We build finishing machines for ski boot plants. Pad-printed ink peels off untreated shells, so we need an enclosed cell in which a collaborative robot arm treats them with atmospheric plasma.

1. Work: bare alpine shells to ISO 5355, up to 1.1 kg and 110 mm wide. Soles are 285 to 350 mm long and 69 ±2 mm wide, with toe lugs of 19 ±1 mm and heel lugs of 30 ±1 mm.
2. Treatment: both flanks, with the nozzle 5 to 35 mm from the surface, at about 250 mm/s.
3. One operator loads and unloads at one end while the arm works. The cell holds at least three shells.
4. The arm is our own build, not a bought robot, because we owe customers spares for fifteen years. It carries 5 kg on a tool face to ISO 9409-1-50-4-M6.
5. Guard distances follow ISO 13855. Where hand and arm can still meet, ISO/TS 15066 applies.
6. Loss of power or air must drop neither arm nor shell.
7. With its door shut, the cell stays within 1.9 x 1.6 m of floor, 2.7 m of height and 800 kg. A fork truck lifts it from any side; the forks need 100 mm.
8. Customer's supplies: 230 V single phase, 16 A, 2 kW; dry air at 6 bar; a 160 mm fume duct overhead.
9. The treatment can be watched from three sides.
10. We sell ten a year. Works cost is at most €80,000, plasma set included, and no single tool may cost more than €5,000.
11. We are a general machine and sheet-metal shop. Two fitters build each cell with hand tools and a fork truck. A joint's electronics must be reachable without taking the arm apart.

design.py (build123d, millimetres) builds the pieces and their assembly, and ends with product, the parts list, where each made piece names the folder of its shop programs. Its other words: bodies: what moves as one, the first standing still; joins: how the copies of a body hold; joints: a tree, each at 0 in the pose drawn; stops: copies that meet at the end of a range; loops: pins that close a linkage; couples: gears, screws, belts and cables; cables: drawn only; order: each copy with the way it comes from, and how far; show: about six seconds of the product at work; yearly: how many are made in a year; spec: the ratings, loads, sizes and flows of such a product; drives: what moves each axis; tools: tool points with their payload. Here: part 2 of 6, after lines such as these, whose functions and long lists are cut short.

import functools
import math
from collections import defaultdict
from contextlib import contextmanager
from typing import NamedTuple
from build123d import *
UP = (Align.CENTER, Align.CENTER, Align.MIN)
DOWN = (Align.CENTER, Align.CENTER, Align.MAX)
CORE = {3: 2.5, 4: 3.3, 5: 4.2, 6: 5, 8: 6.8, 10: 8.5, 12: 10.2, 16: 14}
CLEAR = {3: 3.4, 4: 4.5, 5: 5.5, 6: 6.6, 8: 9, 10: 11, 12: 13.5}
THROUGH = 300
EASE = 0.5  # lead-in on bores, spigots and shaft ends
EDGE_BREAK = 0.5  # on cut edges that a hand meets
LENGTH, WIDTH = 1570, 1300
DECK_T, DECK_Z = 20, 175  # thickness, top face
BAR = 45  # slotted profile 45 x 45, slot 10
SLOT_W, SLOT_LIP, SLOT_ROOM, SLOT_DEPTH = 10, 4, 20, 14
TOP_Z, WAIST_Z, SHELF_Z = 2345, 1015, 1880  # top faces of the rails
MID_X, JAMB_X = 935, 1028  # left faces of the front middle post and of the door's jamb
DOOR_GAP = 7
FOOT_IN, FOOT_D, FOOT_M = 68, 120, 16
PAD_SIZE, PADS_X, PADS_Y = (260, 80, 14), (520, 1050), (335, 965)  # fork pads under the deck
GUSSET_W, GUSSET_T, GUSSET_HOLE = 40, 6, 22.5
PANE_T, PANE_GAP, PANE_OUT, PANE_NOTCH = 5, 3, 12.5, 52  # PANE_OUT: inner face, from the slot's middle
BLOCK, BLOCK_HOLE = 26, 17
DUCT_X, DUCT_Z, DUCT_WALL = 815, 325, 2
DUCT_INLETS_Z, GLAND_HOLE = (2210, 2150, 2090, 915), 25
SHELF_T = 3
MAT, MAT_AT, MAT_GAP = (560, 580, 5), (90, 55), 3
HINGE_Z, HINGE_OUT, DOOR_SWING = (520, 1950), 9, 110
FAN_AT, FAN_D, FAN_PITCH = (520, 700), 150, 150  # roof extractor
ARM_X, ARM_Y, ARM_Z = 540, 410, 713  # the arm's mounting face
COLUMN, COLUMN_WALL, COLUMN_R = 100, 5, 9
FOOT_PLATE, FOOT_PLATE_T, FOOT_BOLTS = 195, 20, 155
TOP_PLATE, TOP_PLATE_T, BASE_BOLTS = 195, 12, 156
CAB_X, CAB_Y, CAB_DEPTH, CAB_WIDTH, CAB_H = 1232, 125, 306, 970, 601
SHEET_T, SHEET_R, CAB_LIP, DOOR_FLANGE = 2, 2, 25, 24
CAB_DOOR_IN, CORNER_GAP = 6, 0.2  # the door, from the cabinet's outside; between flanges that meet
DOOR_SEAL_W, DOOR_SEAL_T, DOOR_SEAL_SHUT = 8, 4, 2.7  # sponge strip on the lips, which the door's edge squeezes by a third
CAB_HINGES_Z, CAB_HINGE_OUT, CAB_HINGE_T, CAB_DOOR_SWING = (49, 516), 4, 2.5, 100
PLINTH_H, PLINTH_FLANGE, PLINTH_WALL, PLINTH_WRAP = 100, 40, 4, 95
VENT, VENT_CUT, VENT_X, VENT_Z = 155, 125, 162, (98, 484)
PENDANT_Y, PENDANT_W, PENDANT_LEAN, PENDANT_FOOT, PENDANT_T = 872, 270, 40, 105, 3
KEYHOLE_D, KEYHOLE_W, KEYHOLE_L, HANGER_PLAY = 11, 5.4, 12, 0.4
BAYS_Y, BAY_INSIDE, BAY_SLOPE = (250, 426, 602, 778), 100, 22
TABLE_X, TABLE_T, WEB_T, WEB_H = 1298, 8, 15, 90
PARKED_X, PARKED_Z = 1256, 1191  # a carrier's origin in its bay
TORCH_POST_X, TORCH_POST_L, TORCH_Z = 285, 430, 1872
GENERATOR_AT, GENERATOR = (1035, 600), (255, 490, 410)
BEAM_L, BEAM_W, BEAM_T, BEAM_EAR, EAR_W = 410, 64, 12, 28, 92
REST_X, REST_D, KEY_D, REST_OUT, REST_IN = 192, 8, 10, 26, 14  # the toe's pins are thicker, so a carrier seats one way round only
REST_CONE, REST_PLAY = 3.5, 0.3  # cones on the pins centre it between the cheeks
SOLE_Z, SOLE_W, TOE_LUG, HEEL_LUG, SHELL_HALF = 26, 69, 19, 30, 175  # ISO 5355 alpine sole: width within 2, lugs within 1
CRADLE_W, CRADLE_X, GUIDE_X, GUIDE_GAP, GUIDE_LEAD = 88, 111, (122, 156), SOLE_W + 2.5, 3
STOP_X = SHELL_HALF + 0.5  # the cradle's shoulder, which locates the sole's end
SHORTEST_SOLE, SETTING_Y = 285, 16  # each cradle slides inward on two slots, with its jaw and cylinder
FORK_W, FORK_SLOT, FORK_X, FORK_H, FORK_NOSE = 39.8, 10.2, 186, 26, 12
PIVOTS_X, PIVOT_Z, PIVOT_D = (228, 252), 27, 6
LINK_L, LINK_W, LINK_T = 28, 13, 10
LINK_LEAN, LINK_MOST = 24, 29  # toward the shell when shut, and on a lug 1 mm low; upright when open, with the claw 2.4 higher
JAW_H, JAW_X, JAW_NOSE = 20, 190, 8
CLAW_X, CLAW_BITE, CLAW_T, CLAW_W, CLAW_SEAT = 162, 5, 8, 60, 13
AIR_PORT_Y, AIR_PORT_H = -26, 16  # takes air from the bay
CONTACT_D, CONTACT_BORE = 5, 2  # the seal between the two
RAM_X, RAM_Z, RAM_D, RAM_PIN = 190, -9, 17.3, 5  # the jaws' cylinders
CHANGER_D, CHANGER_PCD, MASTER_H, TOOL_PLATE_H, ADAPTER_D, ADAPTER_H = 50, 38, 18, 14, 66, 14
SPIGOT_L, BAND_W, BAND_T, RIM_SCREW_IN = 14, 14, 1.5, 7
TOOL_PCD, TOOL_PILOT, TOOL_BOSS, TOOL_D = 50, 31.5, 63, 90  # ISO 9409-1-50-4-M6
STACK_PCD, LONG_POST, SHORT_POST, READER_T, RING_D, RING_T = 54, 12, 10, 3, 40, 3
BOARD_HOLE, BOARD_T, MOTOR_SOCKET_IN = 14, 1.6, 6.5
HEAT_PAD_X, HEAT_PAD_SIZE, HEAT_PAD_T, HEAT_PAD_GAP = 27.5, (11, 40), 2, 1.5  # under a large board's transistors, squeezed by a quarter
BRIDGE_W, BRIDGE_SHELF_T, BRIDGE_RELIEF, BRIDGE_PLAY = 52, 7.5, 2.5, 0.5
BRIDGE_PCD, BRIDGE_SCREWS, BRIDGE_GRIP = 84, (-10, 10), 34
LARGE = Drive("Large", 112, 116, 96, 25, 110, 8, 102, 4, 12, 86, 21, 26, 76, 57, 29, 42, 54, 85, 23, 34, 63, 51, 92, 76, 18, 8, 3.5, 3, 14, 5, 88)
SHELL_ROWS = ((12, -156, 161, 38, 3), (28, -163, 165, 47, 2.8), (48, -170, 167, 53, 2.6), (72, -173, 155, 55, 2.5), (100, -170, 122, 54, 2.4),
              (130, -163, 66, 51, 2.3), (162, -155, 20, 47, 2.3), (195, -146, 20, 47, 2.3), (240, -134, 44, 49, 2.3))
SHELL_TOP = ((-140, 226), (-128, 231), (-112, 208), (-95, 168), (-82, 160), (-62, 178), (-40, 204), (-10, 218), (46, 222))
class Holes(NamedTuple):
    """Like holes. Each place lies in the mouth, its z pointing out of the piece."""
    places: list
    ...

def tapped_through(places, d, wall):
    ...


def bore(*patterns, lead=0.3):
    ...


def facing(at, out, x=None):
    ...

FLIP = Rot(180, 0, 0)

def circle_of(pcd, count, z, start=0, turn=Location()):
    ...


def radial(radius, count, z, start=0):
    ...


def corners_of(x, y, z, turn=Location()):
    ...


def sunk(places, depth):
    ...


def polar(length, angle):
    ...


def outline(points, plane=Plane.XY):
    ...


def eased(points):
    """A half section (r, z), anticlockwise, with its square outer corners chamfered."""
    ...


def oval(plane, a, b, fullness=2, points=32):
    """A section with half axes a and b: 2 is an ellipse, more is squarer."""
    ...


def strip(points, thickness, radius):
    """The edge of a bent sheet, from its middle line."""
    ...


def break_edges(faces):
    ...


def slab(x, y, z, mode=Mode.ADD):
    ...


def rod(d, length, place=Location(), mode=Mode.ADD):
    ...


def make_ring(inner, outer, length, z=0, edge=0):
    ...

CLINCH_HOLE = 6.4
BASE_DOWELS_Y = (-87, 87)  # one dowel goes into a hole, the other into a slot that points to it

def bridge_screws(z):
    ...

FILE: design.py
def make_encoder_reader():
    with BuildPart() as reader:
        with BuildSketch():
            Circle(STACK_PCD / 2 - 3)
            with PolarLocations(STACK_PCD / 2 - 3, 3, 60):
                SlotOverall(15, 9)
            with PolarLocations(STACK_PCD / 2, 3, 60):
                Circle(1.6, mode=Mode.SUBTRACT)
            Circle(9.5, mode=Mode.SUBTRACT)
        extrude(amount=READER_T)
    return reader.part


POST_STUD = {LONG_POST: 6, SHORT_POST: 8}


def make_standoff(length):
    with BuildPart() as post:
        with BuildSketch():
            RegularPolygon(2.75, 6, major_radius=False)
        extrude(amount=length)
        rod(3, POST_STUD[length], Pos(0, 0, -POST_STUD[length]))
        rod(3, 6.5, Pos(0, 0, length - 6.5), Mode.SUBTRACT)
    return post.part


def make_drive_board(d):
    with BuildPart() as board:
        with BuildSketch():
            Circle(d.board_d / 2)
            Circle(BOARD_HOLE / 2, mode=Mode.SUBTRACT)
            with PolarLocations(STACK_PCD / 2, 3, 60):
                Circle(1.6, mode=Mode.SUBTRACT)
        extrude(amount=BOARD_T)
    return board.part


BRIDGE_TOP, BRIDGE_X = LARGE.board_z - HEAT_PAD_GAP, (HEAT_PAD_X - HEAT_PAD_SIZE[0] / 2, HEAT_PAD_X + HEAT_PAD_SIZE[0] / 2)
BRIDGE_RADII = (LARGE.brake_d / 2 + BRIDGE_PLAY, LARGE.can_d / 2)
BRIDGE_HOLES = Holes(bridge_screws(BRIDGE_TOP), CLEAR[3], BRIDGE_TOP - LARGE.back, seat=(6, BRIDGE_TOP - LARGE.back - BRIDGE_GRIP))


def make_heat_bridge():
    """Leads a large board's 4 W past the brake into the motor's housing, and so into the casting, at about 3 K a watt."""
    with BuildPart() as bridge:
        with BuildSketch(Plane.XY.offset(LARGE.back)):
            Circle(BRIDGE_RADII[1])
            with Locations((BRIDGE_X[0], 0)):
                Rectangle(LARGE.can_d, BRIDGE_W, align=(Align.MIN, Align.CENTER), mode=Mode.INTERSECT)
        extrude(amount=BRIDGE_TOP - LARGE.back)
        rod(2 * BRIDGE_RADII[0], BRIDGE_TOP - BRIDGE_SHELF_T, mode=Mode.SUBTRACT)
        slab((BRIDGE_X[1], LARGE.can_d), (-BRIDGE_W, BRIDGE_W), (BRIDGE_TOP - BRIDGE_RELIEF, BRIDGE_TOP), Mode.SUBTRACT)  # under the motor socket's pins
        bore(BRIDGE_HOLES)
    return bridge.part


def make_heat_pad():
    with BuildPart() as pad:
        Box(*HEAT_PAD_SIZE, HEAT_PAD_T, align=UP)
    return pad.part


# ======== Tool changer, carrier and shell ========

ADAPTER_SECTION = eased([(8, -4), (TOOL_PILOT / 2 - 0.02, -4), (TOOL_PILOT / 2 - 0.02, 0), (ADAPTER_D / 2, 0), (ADAPTER_D / 2, ADAPTER_H), (8, ADAPTER_H)])
ADAPTER_HOLES = [Holes(circle_of(TOOL_PCD, 4, ADAPTER_H, 45), CLEAR[6], ADAPTER_H, seat=(11, 6.5)), Holes(circle_of(CHANGER_PCD, 4, ADAPTER_H), 4, 11, 9)]
ADAPTER_DOWEL = Holes(circle_of(TOOL_PCD, 1, 0, 0, FLIP), 6.05, 4.5, reamed=True)
CHANGER_DOWEL_D, CHANGER_DOWEL_IN = 4, 5  # a round dowel centres each half of the changer, and a diamond pin clocks it
DIAMOND_D, DIAMOND_LAND, DIAMOND_W = 3.98, 1.2, 3.2  # its head lets the two holes' distance be 0.07 off
MASTER_DOWELS = Holes(circle_of(CHANGER_PCD, 2, ADAPTER_H, 22.5), CHANGER_DOWEL_D, CHANGER_DOWEL_IN, reamed=True)
PLATE_DOWELS = Holes(circle_of(CHANGER_PCD, 2, 0, 90, FLIP), CHANGER_DOWEL_D, CHANGER_DOWEL_IN, reamed=True)


def dowel_sockets(places):
    return Holes([p * FLIP for p in places], CHANGER_DOWEL_D + 0.02, CHANGER_DOWEL_IN + 0.5)


def make_diamond_pin():
    """The round shank is pressed in with the head's two lands across the line to the dowel, which runs along x."""
    land_x, land_y = DIAMOND_LAND / 2, math.sqrt(DIAMOND_D ** 2 - DIAMOND_LAND ** 2) / 2
    flank = [(land_x, -DIAMOND_D), (land_x, -land_y), (DIAMOND_W / 2, 0), (land_x, land_y), (land_x, DIAMOND_D)]
    with BuildPart() as pin:
        rod(DIAMOND_D, CHANGER_DOWEL_IN, Pos(0, 0, CHANGER_DOWEL_IN))
        chamfer(pin.edges().sort_by(Axis.Z)[-1], EASE)
        extrude(outline([*flank, *((-x, -y) for x, y in flank)]), 2 * CHANGER_DOWEL_IN, mode=Mode.INTERSECT)
        rod(CHANGER_DOWEL_D, CHANGER_DOWEL_IN)
        chamfer(pin.edges().sort_by(Axis.Z)[0], EASE)
    return pin.part


def make_flange_adapter():
    with BuildPart() as adapter:
        revolve(outline(ADAPTER_SECTION, Plane.XZ), Axis.Z)
        bore(*ADAPTER_HOLES, ADAPTER_DOWEL, MASTER_DOWELS, Holes(MASTER_DOWELS.places, CHANGER_DOWEL_D - 0.2, CHANGER_DOWEL_IN + 1))  # the drill goes past the reamer
    return adapter.part


CHANGER_ELBOWS, ELBOW_LEAN, ELBOW_L = (25, 50, 125, 145, 240, 300), 25, 10.5
ELBOW_LEGS = [Rot(0, 0, angle) * Pos(CHANGER_D / 2 + 8, 0, 10) * Rot(0, 180 - ELBOW_LEAN, 0) for angle in CHANGER_ELBOWS]
SIGNAL_END, SIGNAL_PLUG = -66, (9, 16)
SIGNAL_OUTLET = facing((SIGNAL_END, 7, 6), (-1, 0, 0))  # low and to one side, so that the plug passes the heel's cylinder at every setting
# A tie holds tubes and lead to the tool flange, on the sides that face along a bay: (angle, diameter) of each
TIED_LEADS, TIE_Z, TIE_W, TIE_T = ((25, 4), (31, 4), (146, 4), (152, 4), (134, 5)), -49, 4.8, 1


def make_changer_master():
    with BuildPart() as master:
        Cylinder(CHANGER_D / 2, MASTER_H, align=UP)
        rod(20, MASTER_H + 8)  # locking piston with its balls
        for angle, leg in zip(CHANGER_ELBOWS, ELBOW_LEGS):  # air elbows
            rod(8, 13, radial(CHANGER_D / 2 - 1, 1, leg.position.Z, angle)[0])
            rod(7, ELBOW_L, leg)
        slab((SIGNAL_END, -23), (-14, 14), (1, MASTER_H))  # signal module
        rod(*SIGNAL_PLUG, SIGNAL_OUTLET)
        bore(Holes(circle_of(CHANGER_PCD, 4, MASTER_H), CLEAR[4], MASTER_H, seat=(7.5, 6)), dowel_sockets(sunk(MASTER_DOWELS.places, ADAPTER_H)))
    return master.part


def tied_at(angle, d):
    return polar(TOOL_D / 2 + BAND_T + d / 2, angle)


def make_flange_tie():
    """Without its head"""
    with BuildPart() as tie:
        for grow, mode in ((TIE_T, Mode.ADD), (0, Mode.SUBTRACT)):
            with BuildSketch(Plane.XY.offset(TIE_Z)):
                Circle(TOOL_D / 2 + grow)
                for angle, d in TIED_LEADS:
                    with Locations(tied_at(angle, d)):
                        Circle(d / 2 + grow)
                make_hull()
            extrude(amount=TIE_W / 2, both=True, mode=mode)
    return tie.part


def make_changer_tool_plate():
    with BuildPart() as plate:
        Cylinder(CHANGER_D / 2, TOOL_PLATE_H, align=DOWN)
        slab((SIGNAL_END, -23), (-14, 14), (-TOOL_PLATE_H, -1))  # signal module
        rod(20, 8.5, Pos(0, 0, -TOOL_PLATE_H), Mode.SUBTRACT)
        bore(Holes(circle_of(CHANGER_PCD, 4, -TOOL_PLATE_H, 45, FLIP), CLEAR[4], TOOL_PLATE_H, seat=(7.5, 6)), dowel_sockets(PLATE_DOWELS.places))
    return plate.part


ENDS = (Location(), Rot(0, 0, 180))
CRADLE_SCREWS, SOLE_SCREWS, RAM_SCREWS = [(140, -SETTING_Y), (168, SETTING_Y)], [(-32, 25), (32, -25)], [(RAM_X - 7, y) for y in (-SETTING_Y, SETTING_Y)]
SETTING_X = (CRADLE_SCREWS[0][0] - SHELL_HALF + SHORTEST_SOLE / 2, RAM_SCREWS[0][0])
BEAM_WINDOWS = [(x, 0) for x in (-68, 68)]
TABLE_Z, WEB_X = WAIST_Z + TABLE_T, TABLE_X + 7
BAY = Pos(PARKED_X, 0, PARKED_Z - TABLE_Z) * Rot(0, BAY_SLOPE, 0)  # a parked carrier, over the table
WEB_TOP = Pos(0, AIR_PORT_Y, WEB_H) * Rot(0, BAY_SLOPE, 0)  # seat of the bay's air contact, on its web
AIR_PORT_X, _, AIR_CONTACT_Z = (BAY.inverse() * Pos(WEB_X + WEB_T / 2, 0, 0) * WEB_TOP).position
AIR_PORT = Pos(AIR_PORT_X, AIR_PORT_Y, 0) * FLIP
BEAM_THREADS = [tapped_through([Pos(x, y, BEAM_T) for x, y in (*SOLE_SCREWS, (AIR_PORT_X, AIR_PORT_Y))], 5, BEAM_T), tapped_through(circle_of(CHANGER_PCD, 4, BEAM_T, 45), 4, BEAM_T)]
REST_HOLES = Holes([facing((i * REST_X, j * EAR_W / 2, BEAM_T / 2), (0, j, 0)) for i in (-1, 1) for j in (-1, 1)], REST_D + 0.04, REST_IN, reamed=True)


def make_carrier_beam():
    with BuildPart() as beam:
        with BuildSketch() as plan:
            Rectangle(BEAM_L, BEAM_W)
            with GridLocations(BEAM_L - BEAM_EAR, 0, 2, 1):
                Rectangle(BEAM_EAR, EAR_W)
            fillet(plan.vertices(), 6)
            with Locations(*BEAM_WINDOWS):
                Circle(18, mode=Mode.SUBTRACT)
            with GridLocations(sum(SETTING_X), 2 * SETTING_Y, 2, 2):
                SlotCenterToCenter(SETTING_X[1] - SETTING_X[0], CLEAR[5], mode=Mode.SUBTRACT)
        extrude(amount=BEAM_T)
        bore(*BEAM_THREADS, REST_HOLES, PLATE_DOWELS)
    return beam.part


def rest_pin_section(d):
    """From the face of the beam's ear. The cone ends just short of the cheek."""
    r, cone = d / 2, (BAY_INSIDE - EAR_W) / 2 - REST_PLAY
    return [(0, -REST_IN + 1), (REST_D / 2 - EASE, -REST_IN + 1), (REST_D / 2, -REST_IN + 1 + EASE), (REST_D / 2, 0), (r + REST_CONE, 0), (r + REST_CONE, 0.7), (r, cone), (r, REST_OUT - 1), (r - 1, REST_OUT), (0, REST_OUT)]


def make_rest_pin(d):
    with BuildPart() as pin:
        revolve(outline(rest_pin_section(d), Plane.XZ), Axis.Z)
    return pin.part


def make_air_port():
    """Lies in the line from the changer to the jaws. A bay's contact pushes open the check valve in its face."""
    with BuildPart() as port:
        with BuildSketch():
            RegularPolygon(6, 6, major_radius=False)
        extrude(amount=AIR_PORT_H)
        rod(5, 8, Pos(0, 0, -8))
        rod(7, 26, Pos(-13, 0, 7) * Rot(0, 90, 0))  # hose fittings
        rod(CONTACT_BORE, 6, Pos(0, 0, AIR_PORT_H - 6), Mode.SUBTRACT)
    return port.part


SOLE_PLATE_T = SOLE_Z - BEAM_T - 2
SOLE_PLATE_HOLES = Holes([Pos(x, y, SOLE_PLATE_T) for x, y in SOLE_SCREWS], CLEAR[5], SOLE_PLATE_T, seat=(10, 6))


def setting(sole):
    """How far each cradle stands inward for this length of sole."""
    return SHELL_HALF - sole / 2


def make_sole_plate(sole):
    """The gauge that the cradles are set against: one length for each size of sole, all on the same two screws."""
    half = CRADLE_X - setting(sole)
    window = min(28, (half - 15) / 3)
    with BuildPart() as plate:
        with BuildSketch():
            RectangleRounded(2 * half - 0.2, SOLE_W + 7, 2)
            with GridLocations(2 * window + 8, 0, 3, 1):
                Circle(window, mode=Mode.SUBTRACT)
        extrude(amount=SOLE_PLATE_T)
        bore(SOLE_PLATE_HOLES)
    return plate.part


FORK_END, FORK_Z = PIVOTS_X[1] + 12, (PIVOT_Z - FORK_H / 2, PIVOT_Z + FORK_H / 2)
CRADLE_HOLES = Holes([Pos(x, y, SOLE_Z) for x, y in CRADLE_SCREWS], CLEAR[5], SOLE_Z - BEAM_T, seat=(10, 7))
CRADLE_THREADS = Holes([Pos(x, y, BEAM_T) * FLIP for x, y in RAM_SCREWS], 5, 15, 12)


def pivot_holes(spots):
    """A reamed cheek and a tapped one for each shoulder screw."""
    cheek = (FORK_W - FORK_SLOT) / 2
    return [Holes([facing((x, -FORK_W / 2, z), (0, -1, 0)) for x, z in spots], PIVOT_D, cheek + 3, reamed=True),
            tapped_through([facing((x, FORK_SLOT / 2, z), (0, -1, 0)) for x, z in spots], 5, cheek)]


LOWER_PIVOTS = [(x, PIVOT_Z) for x in PIVOTS_X]
LINK_RUN, LINK_RISE = polar(LINK_L, 90 + LINK_LEAN)
UPPER_PIVOTS = [(x + LINK_RUN, PIVOT_Z + LINK_RISE) for x in PIVOTS_X]
JAW_Z, JAW_END = (UPPER_PIVOTS[0][1] - JAW_H / 2, UPPER_PIVOTS[0][1] + JAW_H / 2), UPPER_PIVOTS[1][0] + 10
CLAW_Z = SOLE_Z + HEEL_LUG  # the seat on the jaw: the heel's claw is flat, the toe's steps down
CLAW_SCREWS = [(JAW_X + CLAW_SEAT / 2, y) for y in (-14.5, 14.5)]


def fork_slot(start):
    with BuildSketch() as slot:
        with Locations((start + 50, 0)):
            SlotOverall(100, FORK_SLOT)
    return slot.sketch


def make_cradle():
    """Takes the toe or the heel between two guides and a shoulder, and ends in the fork of the jaw's links."""
    with BuildPart() as cradle:
        with BuildSketch(Plane.XY.offset(BEAM_T)) as plan:
            with BuildLine():
                half = [(CRADLE_X, CRADLE_W / 2), (FORK_X - 14, CRADLE_W / 2), (FORK_X + 10, FORK_W / 2), (FORK_END, FORK_W / 2)]
                Polyline(*half, *((x, -y) for x, y in reversed(half)), close=True)
            make_face()
            fillet([v for v in plan.vertices() if FORK_X - 15 < v.X < FORK_X + 11], 8)
        extrude(amount=FORK_Z[1] - BEAM_T)
        with BuildSketch(Plane.XY.offset(SOLE_Z)):
            with Locations((STOP_X, 0)):
                Rectangle(200, 200, align=(Align.MAX, Align.CENTER))
            with Locations(*[(sum(GUIDE_X) / 2, j * (GUIDE_GAP + CRADLE_W) / 4) for j in (-1, 1)]):
                Rectangle(GUIDE_X[1] - GUIDE_X[0], (CRADLE_W - GUIDE_GAP) / 2, mode=Mode.SUBTRACT)
        extrude(amount=FORK_H, mode=Mode.SUBTRACT)
        rim = cradle.edges().group_by(Axis.Z)[-1]
        chamfer([edge for edge in rim if math.isclose(edge.center().X, STOP_X) or math.isclose(abs(edge.center().Y), GUIDE_GAP / 2)], GUIDE_LEAD)
        fillet(cradle.edges().filter_by(Axis.Y).group_by(Axis.X)[-1], FORK_NOSE)
        extrude(fork_slot(PIVOTS_X[0] - 18), 60, mode=Mode.SUBTRACT)
        bore(CRADLE_HOLES, CRADLE_THREADS, *pivot_holes(LOWER_PIVOTS))
    return cradle.part


JAW_THREADS = tapped_through([Pos(x, y, CLAW_Z) for x, y in CLAW_SCREWS], 5, CLAW_Z - JAW_Z[0])
CLAW_HOLES = Holes([Pos(x, y, CLAW_Z + CLAW_T) for x, y in CLAW_SCREWS], CLEAR[5], CLAW_T)


def make_jaw():
    with BuildPart() as jaw:
        slab((JAW_X, JAW_END), (-FORK_W / 2, FORK_W / 2), JAW_Z)
        fillet(jaw.edges().filter_by(Axis.Y).group_by(Axis.X)[-1], JAW_NOSE)
        slab((JAW_X, JAW_X + CLAW_SEAT), (-30, 30), (CLAW_Z, JAW_Z[1]), Mode.SUBTRACT)  # seat of the claw
        extrude(fork_slot(UPPER_PIVOTS[0][0] - 12.5), 80, mode=Mode.SUBTRACT)
        bore(JAW_THREADS, *pivot_holes(UPPER_PIVOTS))
    return jaw.part


def make_claw(lug):
    """Its edge follows the sole's round end, and bears on the lug of that height."""
    with BuildPart() as claw:
        with BuildSketch(Plane.XY.offset(CLAW_Z + CLAW_T)):
            with BuildLine():
                half = [(CLAW_X, CLAW_W / 2 - 5), (CLAW_X, CLAW_W / 2), (JAW_X - 6, CLAW_W / 2), (JAW_X + CLAW_SEAT - 0.2, FORK_W / 2)]
                Polyline(*half, *((x, -y) for x, y in reversed(half)))
                ThreePointArc(half[0], (SHELL_HALF - CLAW_BITE, 0), (CLAW_X, -half[0][1]))
            make_face()
        extrude(amount=CLAW_T + HEEL_LUG - lug, dir=(0, 0, -1))
        slab((JAW_X - 0.2, JAW_END), (-CLAW_W, CLAW_W), (SOLE_Z, CLAW_Z), Mode.SUBTRACT)
        bore(CLAW_HOLES)
    return claw.part


LINK_HOLES = Holes([Pos(x, 0, LINK_T) for x in (0, LINK_L)], PIVOT_D + 0.02, LINK_T + 2, reamed=True)


def make_jaw_link():
    with BuildPart() as link:
        with BuildSketch():
            with Locations((LINK_L / 2, 0)):
                SlotCenterToCenter(LINK_L, LINK_W)
        extrude(amount=LINK_T)
        bore(LINK_HOLES)
    return link.part


LEVER_ARM = PIVOT_Z - RAM_Z


def make_jaw_lever():
    near, far = LEVER_ARM - 0.3, round(LEVER_ARM / math.cos(math.radians(LINK_MOST)), 1)
    with BuildPart() as lever:
        with BuildSketch():
            with Locations(((LINK_L - far) / 2, 0)):
                SlotCenterToCenter(LINK_L + far, LINK_W)
            with Locations((-(near + far) / 2, 0)):
                SlotCenterToCenter(far - near, RAM_PIN + 0.2, mode=Mode.SUBTRACT)
        extrude(amount=LINK_T)
        bore(LINK_HOLES)
    return lever.part


def make_shoulder_screw():
    """ISO 7379, 6 x 25, M5."""
    with BuildPart() as screw:
        rod(10, 4.5)
        chamfer(screw.edges().sort_by(Axis.Z)[-1], EASE)
        rod(PIVOT_D - 0.03, 25, Pos(0, 0, -25))
        rod(5, 9.5, Pos(0, 0, -34.5))
        with BuildSketch(Plane.XY.offset(4.5)):
            RegularPolygon(1.75, 6)
        extrude(amount=-2.5, mode=Mode.SUBTRACT)
    return screw.part


# The cylinder's 12 N spring presses each claw on with 45 N. Of its 20 mm stroke, 16 open the jaw and the rest follows a low lug.
CLEVIS_X = PIVOTS_X[1] + LEVER_ARM * math.tan(math.radians(LINK_LEAN))
RAM_STROKE = CLEVIS_X - PIVOTS_X[1]
RAM_BLOCK_Z = 2 * RAM_Z
ALONG_X = Rot(0, 90, 0)


def make_jaw_cylinder():
    with BuildPart() as body:
        rod(RAM_D, 84, Pos(RAM_X - 84, 0, RAM_Z) * ALONG_X)
        slab((RAM_X - 14, RAM_X), (-SETTING_Y - 5.5, SETTING_Y + 5.5), (RAM_BLOCK_Z, 0))
        for x, out in ((RAM_X - 76, 10), (RAM_X - 22, 17)):  # flat breather and air fitting
            rod(7, out - 5, Pos(x, 0, RAM_Z - out))
        rod(6.1, 42, Pos(RAM_X - 42, 0, RAM_Z) * ALONG_X, Mode.SUBTRACT)
        bore(Holes([Pos(x, y, RAM_BLOCK_Z) * FLIP for x, y in RAM_SCREWS], CLEAR[5], -RAM_BLOCK_Z))
    return body.part


def make_jaw_rod():
    start = RAM_X - 42 + RAM_STROKE
    with BuildPart() as ram:
        rod(6, CLEVIS_X - 16 - start, Pos(start, 0, RAM_Z) * ALONG_X)
        slab((CLEVIS_X - 17, CLEVIS_X + 6), (-10, 10), (RAM_Z - 6, RAM_Z + 6))
        fillet(ram.edges().filter_by(Axis.Y).group_by(Axis.X)[-1], 5)
        slab((CLEVIS_X - 11, CLEVIS_X + 7), (-5.3, 5.3), (RAM_Z - 7, RAM_Z + 7), Mode.SUBTRACT)
        rod(RAM_PIN, 20, facing((CLEVIS_X, -10, RAM_Z), (0, 1, 0)), Mode.SUBTRACT)
    return ram.part


def make_clevis_pin():
    """ISO 8752, 5 x 20, as driven in; without its slit"""
    return make_ring(RAM_PIN - 2, RAM_PIN, 20, edge=0.3)


def shell_body(wall):
    rows = [(z + (8 if wall and k == 0 else 0), *row) for k, (z, *row) in enumerate(SHELL_ROWS)]
    with BuildPart() as body:
        loft([oval(Plane.XY.offset(z).shift_origin(((heel + toe) / 2, 0, z)), (toe - heel) / 2 - wall, half - wall, n, 20) for z, heel, toe, half, n in rows])
    return body.part


def make_boot_shell():
    outer, inner, skin = shell_body(0), shell_body(5), shell_body(1.5)
    with BuildPart() as marks:  # buckle seats, flex slots and the cuff's pivot
        with BuildSketch(Plane.XZ):
            with Locations(Pos(100, 92) * Rot(0, 0, -32), Pos(26, 124) * Rot(0, 0, -32)):
                RectangleRounded(26, 36, 6)
            with Locations(Pos(-20, 142) * Rot(0, 0, 125), Pos(-36, 136) * Rot(0, 0, 125)):
                SlotOverall(44, 7)
            with Locations((-104, 108)):
                RegularPolygon(24, 3, rotation=-80)
        extrude(amount=70, both=True)
        add(skin, mode=Mode.SUBTRACT)
    with BuildPart() as shell:
        with BuildSketch():
            RectangleRounded(2 * SHELL_HALF, SOLE_W, 30)
        extrude(amount=HEEL_LUG)
        slab((-100, SHELL_HALF), (-SOLE_W, SOLE_W), (TOE_LUG, HEEL_LUG), Mode.SUBTRACT)
        add(outer)
        add(inner, mode=Mode.SUBTRACT)
        add(marks.part, mode=Mode.SUBTRACT)
        with BuildSketch(Plane.XZ):
            with BuildLine():
                Spline(*SHELL_TOP)
                Polyline(SHELL_TOP[-1], (90, 222), (90, 260), (-170, 260), SHELL_TOP[0])
            make_face()
            with Locations((-104, 108), (-24, 192)):
                Circle(4)
            with Locations((96, 85), (22, 117)):  # for the buckles' rivets
                Circle(2.5)
            with Locations((0, -14)):  # arch between toe and heel
                RectangleRounded(200, 44, 18)
        extrude(amount=70, both=True, mode=Mode.SUBTRACT)
    return shell.part


# ======== Frame ========

def profile_outline():
    """(x, y, corner radius) round the 45 x 45 profile."""
    face, mouth, room = BAR / 2, SLOT_W / 2, SLOT_ROOM / 2
    half = [(mouth, face, 0), (mouth, face - SLOT_LIP, 0), (room, face - SLOT_LIP, 0), (room, face - 10, 0), (6, face - SLOT_DEPTH, 0)]
    side = [(face, face, 3), *half, *((-x, y, r) for x, y, r in reversed(half))]
    return [(*tuple(Vector(x, y).rotate(Axis.Z, turn))[:2], r) for turn in (0, 90, 180, 270) for x, y, r in side]


PROFILE_VOID, PROFILE_VOID_AT = 8, 16.2
POST_THREAD = Holes([FLIP], 12, 32, 30)


@functools.cache
def profile_section():
    with BuildSketch() as sketch:
        add(outline([p[:2] for p in profile_outline()]))
        fillet([v for v in sketch.vertices() if min(abs(v.X), abs(v.Y)) > BAR / 2 - 0.1], 3)
        Circle(CORE[12] / 2, mode=Mode.SUBTRACT)
        with GridLocations(2 * PROFILE_VOID_AT, 2 * PROFILE_VOID_AT, 2, 2):
            Rectangle(PROFILE_VOID, PROFILE_VOID, mode=Mode.SUBTRACT)
    return sketch.sketch


RAIL_Z, ROOF_Z = DECK_Z + BAR, TOP_Z - BAR  # over the bottom rails, under the top rails
DOOR_X, DOOR_Z = (BAR + DOOR_GAP, JAMB_X - DOOR_GAP), (DECK_Z + DOOR_GAP, ROOF_Z - DOOR_GAP)
PROFILES = {
    "Corner post": TOP_Z - DECK_Z, "Door jamb": ROOF_Z - DECK_Z, "Middle post": ROOF_Z - RAIL_Z, "Long rail": LENGTH - 2 * BAR, "Cross rail": WIDTH - 2 * BAR,
    "Chamber rail": MID_X - BAR, "Bay rail": LENGTH - MID_X - 2 * BAR, "Rear rail": LENGTH - JAMB_X - 2 * BAR, "Door stile": DOOR_Z[1] - DOOR_Z[0],
    "Door rail": DOOR_X[1] - DOOR_X[0] - 2 * BAR, "Shelf side rail": LENGTH - MID_X, "Shelf cross rail": WIDTH - 4 * BAR, "Roof beam": JAMB_X - BAR, "Torch post": TORCH_POST_L}
STANDING = ("Corner post", "Door jamb")
OPEN_ENDS = {"Corner post": (PROFILES["Corner post"],), "Shelf side rail": (PROFILES["Shelf side rail"], 0)}  # z of the sawn ends that butt on nothing


def make_profile(name):
    with BuildPart() as bar:
        extrude(profile_section(), PROFILES[name])
        if name in OPEN_ENDS:
            break_edges(end for end in bar.faces().filter_by(Plane.XY) if round(end.center().Z) in OPEN_ENDS[name])
        if name in STANDING:
            bore(POST_THREAD)
    return bar.part


def make_gusset():
    with BuildPart() as gusset:
        extrude(outline([(0, 0), (BAR, 0), (BAR, GUSSET_T), (GUSSET_T, BAR), (0, BAR)]), GUSSET_W / 2, both=True)
        slab((GUSSET_T, BAR), (GUSSET_T, BAR), (3.5 - GUSSET_W / 2, GUSSET_W / 2 - 3.5), Mode.SUBTRACT)
        with Locations(*(Pos(20, 20, side * GUSSET_W / 2) * Rot(0, 0, 45) * Pos(x, 0) for side in (-1, 1) for x in (-14, -8, -2, 4))):  # ribbed flanks
            Box(2.5, 2 * BAR, 1.6, mode=Mode.SUBTRACT)
        bore(Holes([p * Pos(0, 0, GUSSET_T) for p in GUSSET_SEATS], CLEAR[8], GUSSET_T))
    return gusset.part


GUSSET_SEATS = [facing((GUSSET_HOLE, 0, 0), (0, 1, 0), (1, 0, 0)), facing((0, GUSSET_HOLE, 0), (1, 0, 0), (0, 1, 0))]

BLOCK_THREAD = Holes([facing((0, PANE_OUT, BLOCK_HOLE), (0, 1, 0))], 6, 12, 12)


def make_pane_block():
    """The pane lies against its +y face. Its foot locks in a slot along x by a quarter turn; drawn as a plain rib"""
    with BuildPart() as block:
        slab((-BLOCK / 2, BLOCK / 2), (-PANE_OUT, PANE_OUT), (0, BLOCK))
        slab((-10, 10), (-SLOT_W / 2, SLOT_W / 2), (-SLOT_LIP - 1, 0))
        with Locations(*(facing((side * BLOCK / 2, 0, BLOCK / 2), (side, 0, 0), (0, 1, 0)) for side in (-1, 1))):  # windows to its nut
            Box(9, 15, 5, align=DOWN, mode=Mode.SUBTRACT)
        bore(BLOCK_THREAD)
    return block.part


class Pane(NamedTuple):
    """An opening, and its blocks: up both sides, and along its bottom and its top."""
    w: float
    h: float
    sides: tuple
    bottom: tuple = ()
    top: tuple = ()
    notched: tuple = (0, 1, 2, 3)
    cuts: tuple = ()  # (x0, x1, height) out of its lower edge
    glands: tuple = ()

    def blocks(self):
        """(x, y, the way into the opening)"""
        return [*((0, y, (1, 0)) for y in self.sides), *((self.w, y, (-1, 0)) for y in self.sides), *((x, 0, (0, 1)) for x in self.bottom), *((x, self.h, (0, -1)) for x in self.top)]


UPPER_H, LOWER_H, DOOR_W = ROOF_Z - WAIST_Z, WAIST_Z - BAR - RAIL_Z, PROFILES["Door rail"]
CHAMBER_W, BAY_W, SIDE_W, REAR_W = (PROFILES[n] for n in ("Chamber rail", "Bay rail", "Cross rail", "Rear rail"))
END_BLOCK = 76


def spread(length, count):
    """Blocks near both ends and evenly between."""
    return tuple(END_BLOCK + k * (length - 2 * END_BLOCK) / (count - 1) for k in range(count))


UPPER_BLOCKS = (END_BLOCK, 435, UPPER_H - 435, UPPER_H - END_BLOCK)
THIRDS = (400, SIDE_W - 400)
END_LOWER_H, CAB_TOP = WAIST_Z - BAR - DECK_Z, PLINTH_H + CAB_H + 2 * SHEET_T
CAB_OPENING = (WIDTH - BAR - CAB_Y - CAB_WIDTH - 5, WIDTH - BAR - CAB_Y + 10)
DOOR_UPPER_H, DOOR_LOWER_H = DOOR_Z[1] - BAR - WAIST_Z, WAIST_Z - 2 * BAR - DOOR_Z[0]
PANES = {
    "Front upper pane": Pane(CHAMBER_W, UPPER_H, UPPER_BLOCKS, (CHAMBER_W / 2,), (CHAMBER_W / 2,)),
    "Front lower pane": Pane(CHAMBER_W, LOWER_H, (LOWER_H / 2,), spread(CHAMBER_W, 3), (END_BLOCK, CHAMBER_W / 2)),
    "Bay upper pane": Pane(BAY_W, UPPER_H, UPPER_BLOCKS),
    "Bay lower pane": Pane(BAY_W, LOWER_H, spread(LOWER_H, 3)),
    "Side upper pane": Pane(SIDE_W, UPPER_H, UPPER_BLOCKS, THIRDS, THIRDS),
    "Side lower pane": Pane(SIDE_W, LOWER_H, (LOWER_H / 2,), (END_BLOCK, *THIRDS, SIDE_W - END_BLOCK), THIRDS),
    "Door upper pane": Pane(DOOR_W, DOOR_UPPER_H, spread(DOOR_UPPER_H, 3), (DOOR_W / 2,), (DOOR_W / 2,)),
    "Door lower pane": Pane(DOOR_W, DOOR_LOWER_H, spread(DOOR_LOWER_H, 2), (DOOR_W / 2,), (DOOR_W / 2,), (0, 1)),
    "Rear upper pane": Pane(REAR_W, UPPER_H, spread(UPPER_H, 3), notched=(0, 1, 2, 3)),
    "Rear lower pane": Pane(REAR_W, LOWER_H, spread(LOWER_H, 2), notched=(0, 1)),
    "End pane": Pane(SIDE_W, ROOF_Z - SHELF_Z - SHELF_T, spread(ROOF_Z - SHELF_Z - SHELF_T, 2), notched=(2, 3)),
    # Closes the operator's end round the cabinet, and leaves the supply lines a slot of 20
    "End lower pane": Pane(SIDE_W, END_LOWER_H, spread(END_LOWER_H, 3), top=THIRDS, notched=(2, 3), glands=tuple((x, CAB_TOP + 45) for x in (150, 300, 940)),
                           cuts=((*CAB_OPENING, CAB_TOP + 5), (CAB_OPENING[1] - 10, SIDE_W + 10, 20)))}


def pane_holes(pane):
    return Holes([Pos(x + u * BLOCK_HOLE, y + v * BLOCK_HOLE, PANE_T) for x, y, (u, v) in pane.blocks()], 7, PANE_T)


def make_pane(name):
    pane = PANES[name]
    with BuildPart() as sheet:
        with BuildSketch() as plan:
            with Locations((pane.w / 2, pane.h / 2)):
                Rectangle(pane.w - 2 * PANE_GAP, pane.h - 2 * PANE_GAP)
            corners = [(0, 0), (pane.w, 0), (pane.w, pane.h), (0, pane.h)]
            chamfer([plan.vertices().sort_by_distance(Vector(corners[k]))[0] for k in pane.notched], PANE_NOTCH - PANE_GAP)
            for x0, x1, height in pane.cuts:
                with Locations(((x0 + x1) / 2, 0)):
                    RectangleRounded(x1 - x0, 2 * height, 4, mode=Mode.SUBTRACT)
            for at in pane.glands:
                with Locations(at):
                    Circle(GLAND_HOLE / 2, mode=Mode.SUBTRACT)
        extrude(amount=PANE_T)
        bore(pane_holes(pane))
    return sheet.part


POSTS = [(x, y) for x in (BAR / 2, LENGTH - BAR / 2) for y in (BAR / 2, WIDTH - BAR / 2)]
JAMB = (JAMB_X + BAR / 2, WIDTH - BAR / 2)
FEET = [(x, y) for x in (FOOT_IN, LENGTH - FOOT_IN) for y in (FOOT_IN, WIDTH - FOOT_IN)]
PEDESTAL = Pos(ARM_X, ARM_Y, DECK_Z)
CABINET = Pos(CAB_X, CAB_Y, DECK_Z + PLINTH_H + SHEET_T)
PLINTH_BOLTS = [(x, y) for x in (PLINTH_FLANGE / 2 + SHEET_T + 2, CAB_DEPTH - PLINTH_FLANGE / 2 - SHEET_T - 2) for y in (150, CAB_WIDTH - 150)]
DECK_EARTHS = [Pos(x, 1170, DECK_Z) * Rot(0, 0, turn) for x, turn in ((1460, -90), (1400, 180))]
DECK_HOLES = [tapped_through(DECK_EARTHS, 6, DECK_T), Holes([Pos(x, y, DECK_Z) for x, y in (*POSTS, JAMB)], CLEAR[12], DECK_T + 1), tapped_through([Pos(x, y, DECK_Z) for x, y in FEET], FOOT_M, DECK_T),
              tapped_through([PEDESTAL * p for p in corners_of(FOOT_BOLTS, FOOT_BOLTS, 0)], 10, DECK_T), tapped_through([Pos(CAB_X + x, CAB_Y + y, DECK_Z) for x, y in PLINTH_BOLTS], 8, DECK_T)]
DECK_MOUTHS = [Holes([p * FLIP for p in sunk(h.places, DECK_T)], h.core, 1, sink=h.d + 2 * EDGE_BREAK) for h in DECK_HOLES if h.thread]  # where the taps come out underneath


def make_deck():
    with BuildPart() as deck:
        with BuildSketch(Plane.XY.offset(DECK_Z - DECK_T)):
            RectangleRounded(LENGTH, WIDTH, 3, align=(Align.MIN, Align.MIN))
        extrude(amount=DECK_T)
        break_edges(deck.faces().filter_by(Plane.XY))
        bore(*DECK_HOLES, *DECK_MOUTHS)
    return deck.part


def make_levelling_foot():
    with BuildPart() as foot:
        revolve(outline([(0, 0), (FOOT_D / 2, 0), (FOOT_D / 2, 9), (FOOT_D / 2 - 5, 15), (20, 28), (0, 28)], Plane.XZ), Axis.Z)
        with Locations((42, 0, 8), (-42, 0, 8)):  # anchor holes
            Cylinder(6.5, 30, align=UP, mode=Mode.SUBTRACT)
    return foot.part


def make_foot_stem():
    with BuildPart() as stem:
        with BuildSketch(Plane.XY.offset(28)):
            RegularPolygon(9.5, 6, major_radius=False)
        extrude(amount=12)
        rod(FOOT_M, DECK_Z - 41, Pos(0, 0, 40))
    return stem.part


def make_fork_pad():
    with BuildPart() as pad:
        with BuildSketch():
            RectangleRounded(*PAD_SIZE[:2], 4)
        extrude(amount=PAD_SIZE[2])
    return pad.part


def make_safety_mat():
    with BuildPart() as mat:
        with BuildSketch():
            RectangleRounded(MAT[0] - MAT_GAP, MAT[1] - MAT_GAP, 8)
        extrude(amount=MAT[2])
    return mat.part


def make_pedestal_mat():
    """Its notch takes the pedestal's foot."""
    x, y, half = ARM_X - MAT_AT[0] - MAT[0] / 2, ARM_Y - MAT_AT[1] - MAT[1] / 2, FOOT_PLATE / 2 + MAT_GAP
    with BuildPart() as mat:
        add(make_safety_mat())
        slab((x - half, MAT[0]), (y - half, y + half), (-1, MAT[2] + 1), Mode.SUBTRACT)
    return mat.part


DUCT_SCREWS_Z = (WAIST_Z - BAR / 2, TOP_Z - BAR / 2)
DUCT_INLETS = [facing((BAR / 2, 0, z - DUCT_Z), (1, 0, 0), (0, 1, 0)) for z in DUCT_INLETS_Z]
DUCT_HOLES = [Holes(DUCT_INLETS, GLAND_HOLE, 5), Holes([facing((0, -BAR / 2, z - DUCT_Z), (0, -1, 0)) for z in DUCT_SCREWS_Z], CLEAR[6], 5), Holes([facing((0, BAR / 2, z - DUCT_Z), (0, 1, 0)) for z in DUCT_SCREWS_Z], 13, 6)]


def make_cable_duct():
    with BuildPart() as duct:
        with BuildSketch():
            RectangleRounded(BAR, BAR, 3)
            RectangleRounded(BAR - 2 * DUCT_WALL, BAR - 2 * DUCT_WALL, 1, mode=Mode.SUBTRACT)
        extrude(amount=TOP_Z - DUCT_Z)
        bore(*DUCT_HOLES)
    return duct.part


def make_plate(x, y, thickness, *holes, corner=3, handled=False):
    with BuildPart() as plate:
        with BuildSketch():
            with Locations((sum(x) / 2, sum(y) / 2)):
                RectangleRounded(x[1] - x[0], y[1] - y[0], corner)
        extrude(amount=thickness)
        if handled:
            break_edges(plate.faces().filter_by(Plane.XY))
        bore(*holes)
    return plate.part


SHELF_X, SHELF_Y = (JAMB_X, LENGTH - 12), (BAR + 1, WIDTH - BAR - 1)
SHELF_SCREWS = [(x, y) for x in (JAMB_X + 80, LENGTH - 100) for y in (1.5 * BAR, WIDTH - 1.5 * BAR)]


GENERATOR_THREADS = Holes([Pos(x, y, 0) * FLIP for x in (65, GENERATOR[0] - 40) for y in (50, GENERATOR[1] - 50)], 6, 12, 12)


def make_shelf():
    under_generator = [Pos(*GENERATOR_AT) * p for p in GENERATOR_THREADS.places]
    return make_plate(SHELF_X, SHELF_Y, SHELF_T, Holes([Pos(x, y, SHELF_T) for x, y in SHELF_SCREWS] + under_generator, CLEAR[6], SHELF_T), handled=True)


ROOF_PANES = {"Chamber roof": (10, JAMB[0] - 1), "Bay roof": (JAMB[0] + 1, LENGTH - 10)}  # from x, to x
FAN_SCREWS = [Pos(*FAN_AT) * p for p in corners_of(FAN_PITCH, FAN_PITCH, 0)]


def roof_screws(name):
    return [(x, y) for x in (ROOF_PANES[name][0] + 110, ROOF_PANES[name][1] - 110) for y in (BAR / 2, WIDTH - BAR / 2)]


def roof_holes(name):
    return Holes([Pos(x, y, PANE_T) for x, y in roof_screws(name)] + (sunk(FAN_SCREWS, -PANE_T) if name == "Chamber roof" else []), 7, PANE_T)


def make_roof_pane(name):
    fan = [Holes([Pos(*FAN_AT, PANE_T)], FAN_D, PANE_T)] if name == "Chamber roof" else []
    return make_plate(ROOF_PANES[name], (10, WIDTH - 10), PANE_T, roof_holes(name), *fan)


def make_extractor():
    """Its collar takes the hall's fume duct of 160."""
    with BuildPart() as fan:
        with BuildSketch():
            RectangleRounded(FAN_PITCH + 24, FAN_PITCH + 24, 10)
        extrude(amount=12)
        rod(FAN_D + 6, 40)
        rod(FAN_D, 40, mode=Mode.SUBTRACT)
        rod(56, 30, Pos(0, 0, 4))  # motor on its struts
        for z in (2, 33):  # finger guards
            with BuildSketch(Plane.XY.offset(z)):
                for r in range(68, 30, -9):
                    Circle(r)
                    Circle(r - 2, mode=Mode.SUBTRACT)
                with PolarLocations(0, 2, angular_range=180):
                    Rectangle(FAN_D + 2, 6)
            extrude(amount=4)
        bore(Holes(corners_of(FAN_PITCH, FAN_PITCH, 0, FLIP), 6, 12, 12))
    return fan.part


HINGE_SCREW_X = (BAR + DOOR_GAP) / 2


def make_hinge_leaf(fixed):
    """About the hinge's axis; the fixed leaf lies toward -x and carries the stop."""
    side, low, high = -1 if fixed else 1, -HINGE_OUT, 6 - HINGE_OUT
    with BuildPart() as leaf:
        slab(sorted((side * 7.5, side * 45)), (low, high), (-30, 30))
        for z in ((-30, -14), (14, 30)) if fixed else ((-13.9, 13.9),):
            rod(14, z[1] - z[0], Pos(0, 0, z[0]))
            slab(sorted((0, side * 8)), (-7, high), z)
        if fixed:
            stop = [tuple(Vector(s, low).rotate(Axis.Z, DOOR_SWING))[:2] for s in (9, 17)]
            slab((-20, -7.5), (low, high), (30, 44))
            extrude(outline([(-20, high), (-7.5, high), (-7.5, 5), *stop, (-8, 17)], Plane.XY.offset(31)), 13, dir=(0, 0, 1))
        rod(6 if fixed else 6.1, 60, Pos(0, 0, -30), Mode.ADD if fixed else Mode.SUBTRACT)
        bore(Holes([facing((side * HINGE_SCREW_X, high, 0), (0, 1, 0))], CLEAR[6], 6))
    return leaf.part


HANDLE_PITCH = 120


def make_door_handle():
    with BuildPart() as handle:
        with BuildLine(Plane.XZ):
            FilletPolyline((-44, 4), (-44, 48), (44, 48), (44, 4), radius=18)
        with BuildSketch(Plane.XY.offset(4)):
            with Locations((-44, 0)):
                Circle(8)
        sweep()
        for side in (-1, 1):
            slab(sorted((side * 34, side * (HANDLE_PITCH / 2 + 10))), (-11, 11), (0, 5))
        bore(Holes([Pos(s * HANDLE_PITCH / 2, 0, 5) for s in (-1, 1)], CLEAR[6], 5))
    return handle.part


def lugs(pitch, width=24):
    """A foot 5 thick with a screw hole at each end, for a slot along x."""
    slab((-pitch / 2 - 10, pitch / 2 + 10), (-width / 2, width / 2), (0, 5))
    bore(Holes([Pos(s * pitch / 2, 0, 5) for s in (-1, 1)], CLEAR[6], 5))


ACTUATOR_H, SWITCH_PITCH = 10, 110


def make_door_switch():
    """Its magnet reaches over the door's stile, where the actuator meets it."""
    with BuildPart() as switch:
        lugs(SWITCH_PITCH)
        slab((-42, 42), (-18, 22), (0, ACTUATOR_H))
        slab((-42, 42), (-18, 68), (ACTUATOR_H, ACTUATOR_H + 26))
    return switch.part


def make_door_actuator():
    with BuildPart() as actuator:
        lugs(SWITCH_PITCH)
        slab((-42, 42), (-16, 16), (0, ACTUATOR_H))
    return actuator.part


CLIP_LOOP = (0, 0, 12)


def make_cable_clip():
    """A tie on a mount whose foot locks in a slot along x by a quarter turn; drawn as a plain rib"""
    with BuildPart() as clip:
        slab((-5, 5), (-SLOT_W / 2, SLOT_W / 2), (-SLOT_LIP - 1, 0))
        slab((-5, 5), (-9, 9), (0, 3.5))
        loop = Pos(CLIP_LOOP) * Pos(-2.5, 0, 0) * ALONG_X
        rod(19, 5, loop)
        rod(16, 5, loop, Mode.SUBTRACT)
    return clip.part


def make_stop_box():
    with BuildPart() as box:
        slab((-34, 34), (-22, 22), (0, 54))
        fillet(box.edges().filter_by(Axis.Z), 6)
        lugs(90)
    return box.part


def make_stop_button():
    with BuildPart() as button:
        revolve(outline([(0, 0), (11, 0), (11, 12), (19, 14), (19, 22), (14, 26), (0, 27)], Plane.XZ), Axis.Z)
    return button.part


# ======== Pedestal ========

COLUMN_L = ARM_Z - DECK_Z - FOOT_PLATE_T - TOP_PLATE_T
TOP_PLATE_THREADS = tapped_through(corners_of(BASE_BOLTS, BASE_BOLTS, TOP_PLATE_T), 8, TOP_PLATE_T)
TOP_PLATE_DOWELS = Holes([Pos(0, y, TOP_PLATE_T) for y in BASE_DOWELS_Y], 6, 8, reamed=True)


def make_pedestal_foot():
    span = (-FOOT_PLATE / 2, FOOT_PLATE / 2)
    return make_plate(span, span, FOOT_PLATE_T, FOOT_PLATE_HOLES, corner=6)


FOOT_PLATE_HOLES = Holes(corners_of(FOOT_BOLTS, FOOT_BOLTS, FOOT_PLATE_T), CLEAR[10], FOOT_PLATE_T + 1)


def make_pedestal_top():
    span = (-TOP_PLATE / 2, TOP_PLATE / 2)
    return make_plate(span, span, TOP_PLATE_T, TOP_PLATE_THREADS, TOP_PLATE_DOWELS, corner=10)


def make_pedestal_column():
    with BuildPart() as column:
        with BuildSketch():
            RectangleRounded(COLUMN, COLUMN, COLUMN_R)
            RectangleRounded(COLUMN - 2 * COLUMN_WALL, COLUMN - 2 * COLUMN_WALL, COLUMN_R - COLUMN_WALL, mode=Mode.SUBTRACT)
        extrude(amount=COLUMN_L)
    return column.part


# ======== Bent sheet ========

class Folded(NamedTuple):
    """A strip bent along its middle line in x and y, from z = 0 to its height."""
    line: list
    height: float
    holes: list
    windows: list = ()  # (place, side) of square cut-outs
    t: float = SHEET_T
    radius: float = SHEET_R
    keyholes: list = ()  # places of the slots' ends; the wide end lies toward x


def make_folded(f):
    edge = strip(f.line, f.t, f.radius)
    with BuildPart() as sheet:
        extrude(edge, f.height, dir=(0, 0, 1))
        bore(*f.holes)
        for place, side in f.windows:
            with Locations(place):
                Box(side, side, f.t, align=DOWN, mode=Mode.SUBTRACT)
        for place in f.keyholes:
            with BuildSketch(Plane(place)):
                SlotCenterPoint((KEYHOLE_L / 2, 0), (0, 0), KEYHOLE_W)
                with Locations((KEYHOLE_L, 0)):
                    Circle(KEYHOLE_D / 2)
            extrude(amount=-f.t, mode=Mode.SUBTRACT)
    return sheet.part


class Pan(NamedTuple):
    """A sheet about its middle, on z = 0, with flanges folded up at these turns from x."""
    size: tuple
    high: float
    turns: tuple
    short: tuple  # of the sheet's corners: where a bend ends, and where its flange does
    holes: list

    def flanges(self):
        """(its frame, at the start of the bend; half the bend's length; half its own)"""
        sides = [(turn, *self.size[::-1 if turn % 180 else 1]) for turn in self.turns]
        return [(Rot(0, 0, turn) * Pos(out / 2 - PAN_BEND, 0, 0), *(across / 2 - short for short in self.short)) for turn, out, across in sides]


PAN_BEND, RELIEF_R = SHEET_R + SHEET_T, SHEET_T / 2


def pan_floor(p):
    """The face that stays flat, with a round relief at both ends of each bend."""
    with BuildSketch() as plan:
        Rectangle(*p.size)
        for frame, bend, _ in p.flanges():
            with Locations(frame):
                Rectangle(2 * PAN_BEND, 2 * bend + 4 * RELIEF_R, align=(Align.MIN, Align.CENTER), mode=Mode.SUBTRACT)
                with GridLocations(0, 2 * (bend + RELIEF_R), 1, 2):
                    Circle(RELIEF_R, mode=Mode.SUBTRACT)
    return plan.faces().sort_by(SortBy.AREA)[-1]


def make_pan(p):
    floor = pan_floor(p)
    with BuildPart() as pan:
        extrude(floor, SHEET_T, dir=(0, 0, 1))
        for frame, bend, flange in p.flanges():
            with BuildSketch(Plane(frame * Pos(0, 0, PAN_BEND) * Rot(90, 0, 0))):
                Circle(PAN_BEND)
                Circle(SHEET_R, mode=Mode.SUBTRACT)
                Rectangle(PAN_BEND, PAN_BEND, align=(Align.MIN, Align.MAX), mode=Mode.INTERSECT)
            extrude(amount=bend, both=True)
            with Locations(frame * Pos(SHEET_R + SHEET_T / 2, 0, PAN_BEND)):
                Box(SHEET_T, 2 * flange, p.high - PAN_BEND, align=UP)
        bore(*p.holes)
    return pan.part


def on_back(y, z):
    """A place on the cabinet's back wall, x up."""
    return facing((0, y, z), (-1, 0, 0), (0, 0, 1))


HALF_T = SHEET_T / 2
VENTS = [facing((VENT_X, 0, z), (0, -1, 0), (1, 0, 0)) for z in VENT_Z]
CAB_FRONT = CAB_DEPTH - DOOR_FLANGE  # the lips of body, lid and floor, on which the door shuts
CAB_HINGES = [Pos(CAB_DEPTH + CAB_HINGE_OUT, -CAB_HINGE_OUT, z) for z in CAB_HINGES_Z]
LEAF_SEATS = {True: [facing((-48, CAB_HINGE_OUT, z), (0, -1, 0)) for z in (-10, 10)], False: [facing((-CAB_HINGE_OUT, 36, z), (1, 0, 0)) for z in (-10, 10)]}  # fixed leaf, door's leaf
BODY_NUTS, DOOR_NUTS = ([hinge * p for hinge in CAB_HINGES for p in LEAF_SEATS[fixed]] for fixed in (True, False))
CAB_LOCK = facing((CAB_DEPTH, CAB_WIDTH - CAB_LIP - 20, CAB_H / 2), (1, 0, 0), (0, 1, 0))
PENDANT_SCREWS = [on_back(PENDANT_Y - CAB_Y + y, z) for y in (-110, 110) for z in (25, 75)]
AIR_SET, VALVES = on_back(70, 215), on_back(235, 215)
AIR_SCREWS = [p * Pos(0, y, 0) for p in (AIR_SET, VALVES) for y in (-50, 50)]
DIN_RAIL = facing((SHEET_T, CAB_WIDTH / 2, 470), (1, 0, 0), (0, 1, 0))
DIN_L, DIN_PITCH = 800, 130
DIN_STUDS = [k * DIN_PITCH for k in range(-3, 4)]
DIN_SCREWS = [DIN_RAIL * Pos(x, 0, 0) for x in DIN_STUDS]
# name: (place on the rail, width, height, depth)
RAIL_UNITS = {"Main switch": (-235, 72, 90, 70), "Power supply": (-150, 63, 125, 113), "Logic controller": (-45, 110, 100, 75), "Safety controller": (60, 68, 96, 120), "Terminal row": (185, 150, 60, 47),
              "Plasma contactor": (-300, 45, 85, 90)}
SECOND_CONTACTOR = -47  # in series with the first
ISOLATOR = DIN_RAIL * Pos(RAIL_UNITS["Main switch"][0], 0, CAB_DEPTH - SHEET_T)  # on the door's face
HANDLE_SEATS = [Pos(s * 23, s * 23, 0) for s in (-1, 1)]
SHAFT_SQUARE, SHAFT_SHORT, SHAFT_GUIDE = 6, 16, (14, 120)  # the shaft ends so far behind the door's face
COUPLING_L, FUNNEL_D, FUNNEL_L = 36, 21, 10
BODY_EARTH, DOOR_EARTH = facing((228, CAB_WIDTH, 90), (0, 1, 0), (0, 0, -1)), facing((CAB_DEPTH, 110, 330), (1, 0, 0), (0, 0, -1))
CAB_GLANDS = [on_back(y, 35) for y in (190, 235, 280, 325, 370, 145, 100)]
LID_GLANDS = [Pos(135, y, SHEET_T) for y in (190, 290, 390, 490, 590, 690, 790, 890)]
CABINET_BODY = Folded([(CAB_FRONT - HALF_T, CAB_LIP), (CAB_FRONT - HALF_T, HALF_T), (HALF_T, HALF_T), (HALF_T, CAB_WIDTH - HALF_T), (CAB_FRONT - HALF_T, CAB_WIDTH - HALF_T), (CAB_FRONT - HALF_T, CAB_WIDTH - CAB_LIP)],
                      CAB_H, [Holes(BODY_NUTS, CLINCH_HOLE, SHEET_T), Holes(PENDANT_SCREWS + AIR_SCREWS + DIN_SCREWS, 4, SHEET_T), Holes(CAB_GLANDS, GLAND_HOLE, SHEET_T), Holes([BODY_EARTH], CLEAR[6], SHEET_T)],
                      [(p, VENT_CUT) for p in VENTS])
CAB_FACE = (CAB_WIDTH, CAB_H + 2 * SHEET_T)
CAB_DOOR, CAB_SEAL = (facing((x, CAB_WIDTH / 2, CAB_H / 2), (out, 0, 0), (0, 1, 0)) for x, out in ((CAB_DEPTH, -1), (CAB_FRONT, 1)))
CAB_FLOOR, CAB_LID = Pos(CAB_FRONT / 2, CAB_WIDTH / 2, -SHEET_T), Pos(CAB_FRONT / 2, CAB_WIDTH / 2, CAB_H + SHEET_T) * FLIP
DOOR_NUTS += [ISOLATOR * p for p in HANDLE_SEATS]
CABINET_DOOR = Pan(tuple(side - 2 * CAB_DOOR_IN for side in CAB_FACE), DOOR_FLANGE - DOOR_SEAL_SHUT, (0, 180, 90, 270), (PAN_BEND + RELIEF_R, SHEET_T + CORNER_GAP),
                   [Holes([CAB_DOOR.inverse() * p for p in places], d, SHEET_T) for places, d in ((DOOR_NUTS, CLINCH_HOLE), ([DOOR_EARTH], CLEAR[6]), ([ISOLATOR, CAB_LOCK], 22.5))])
PLINTH_END_SCREWS = [facing((x, PLINTH_WRAP - 15, z), (i, 0, 0)) for x, i in ((0, -1), (CAB_DEPTH, 1)) for z in (20, PLINTH_H - 20)]
PLINTH_END = Folded([(HALF_T, PLINTH_WRAP), (HALF_T, HALF_T), (CAB_DEPTH - HALF_T, HALF_T), (CAB_DEPTH - HALF_T, PLINTH_WRAP)], PLINTH_H, [Holes(PLINTH_END_SCREWS, CLEAR[4], SHEET_T)])
FLOOR_SCREW_IN = 36
FLOOR_SCREWS = [(x, y) for x in (FLOOR_SCREW_IN, CAB_DEPTH - FLOOR_SCREW_IN) for y in (60, CAB_WIDTH - 60)]
CABINET_FLOOR, CABINET_LID = (Pan((CAB_FRONT, CAB_WIDTH), CAB_LIP, (0,), (CAB_LIP + CORNER_GAP,) * 2, [Holes([frame.inverse() * p for p in places], d, SHEET_T)])
                              for frame, places, d in ((CAB_FLOOR, [Pos(x, y, 0) for x, y in FLOOR_SCREWS], CLEAR[4]), (CAB_LID, sunk(LID_GLANDS, -CAB_H), GLAND_HOLE)))
PLINTH_L = CAB_WIDTH - 12
PLINTH_HOLES = [Holes([facing((-PLINTH_H / 2, PLINTH_FLANGE / 2 + 2, y - CAB_WIDTH / 2), (-1, 0, 0)) for _, y in PLINTH_BOLTS[:2]], CLEAR[8], PLINTH_WALL + 3),
                Holes([facing((PLINTH_H / 2, PLINTH_FLANGE / 2 + 2, y - CAB_WIDTH / 2), (1, 0, 0)) for _, y in PLINTH_BOLTS[:2]], 16, PLINTH_WALL + 5),
                tapped_through([facing((PLINTH_H / 2, x - SHEET_T, y - CAB_WIDTH / 2), (1, 0, 0)) for x, y in FLOOR_SCREWS[:2]], 4, PLINTH_WALL),
                tapped_through([facing((i * (PLINTH_H / 2 - 20), 0, j * (CAB_WIDTH / 2 - PLINTH_WRAP + 15)), (0, -1, 0)) for i in (-1, 1) for j in (-1, 1)], 4, PLINTH_WALL)]


def make_cabinet_body():
    return make_folded(CABINET_BODY)


def make_cabinet_door():
    """It bears on the seal all round, and gives 4 under 100 N. Without the tacks that close its corners"""
    return make_pan(CABINET_DOOR)


def make_door_seal():
    with BuildPart() as seal:
        with BuildSketch():
            Rectangle(*(side - 2 * PAN_BEND for side in CAB_FACE))
            Rectangle(*(side - 2 * (PAN_BEND + DOOR_SEAL_W) for side in CAB_FACE), mode=Mode.SUBTRACT)
        extrude(amount=DOOR_SEAL_T)
    return seal.part


def make_cabinet_hinge(fixed):
    """About its axis, outside the cabinet's corner. The fixed leaf lies along -x and carries the stop; the door's lies along y."""
    face = CAB_HINGE_OUT - CAB_HINGE_T
    with BuildPart() as leaf:
        if fixed:
            stop = [tuple(Vector(-face, s).rotate(Axis.Z, -CAB_DOOR_SWING))[:2] for s in (2, 8)]
            extrude(outline([*stop, (6, -6), (-6, -6), (-6, face), (0, face)]), 20, both=True)
            toe = outline([(CAB_HINGE_OUT, 0), (0, 21), (-CAB_HINGE_OUT, 21), (-CAB_HINGE_OUT, 0)])  # the open door's face bears on two of these
            for z in (-20, 16):
                extrude(Pos(0, 0, z) * Rot(0, 0, -CAB_DOOR_SWING) * toe, 4, dir=(0, 0, 1))
            slab((-58, 0), (face, CAB_HINGE_OUT), (-20, 20))
            rod(2 * CAB_HINGE_OUT, 40, Pos(0, 0, -20))
            rod(2 * CAB_HINGE_OUT + 0.4, 20.4, Pos(0, 0, -10.2), Mode.SUBTRACT)
            slab((-6, 0), (0, CAB_HINGE_OUT), (-10.2, 10.2), Mode.SUBTRACT)
        else:
            slab((-CAB_HINGE_OUT, -face), (10, 46), (-15.5, 15.5))
            slab((-CAB_HINGE_OUT, -face), (0, 10), (-10, 10))
            rod(2 * CAB_HINGE_OUT, 20, Pos(0, 0, -10))
        rod(4 if fixed else 4.1, 40, Pos(0, 0, -20), Mode.ADD if fixed else Mode.SUBTRACT)
        bore(Holes(sunk(LEAF_SEATS[fixed], -CAB_HINGE_T), CLEAR[5], CAB_HINGE_T))
    return leaf.part


LOCK_L, TONGUE_Z, TONGUE_T, TONGUE_SQUARE = 18, -DOOR_FLANGE - SHEET_T - 0.2, 4, 8
TONGUE_RAMP, TONGUE_TAPER = 2, 70
LOCK_END = Pos(0, 0, TONGUE_Z - TONGUE_T) * FLIP
SPINDLE_THREAD = Holes([LOCK_END * Pos(0, 0, -0.2)], 5, 11, 10)


def make_cabinet_lock():
    with BuildPart() as lock:
        rod(28, 4)
        rod(22, LOCK_L, Pos(0, 0, -LOCK_L))
        Hole(6.05, THROUGH)
    return lock.part


def make_lock_spindle():
    """Turned by a square key."""
    half = TONGUE_SQUARE / 2
    with BuildPart() as spindle:
        rod(12, -TONGUE_Z, Pos(0, 0, TONGUE_Z))
        rod(16, -TONGUE_Z - LOCK_L, Pos(0, 0, TONGUE_Z))
        slab((-half, half), (-half, half), (TONGUE_Z - TONGUE_T + 0.2, 4))
        bore(SPINDLE_THREAD)
    return spindle.part
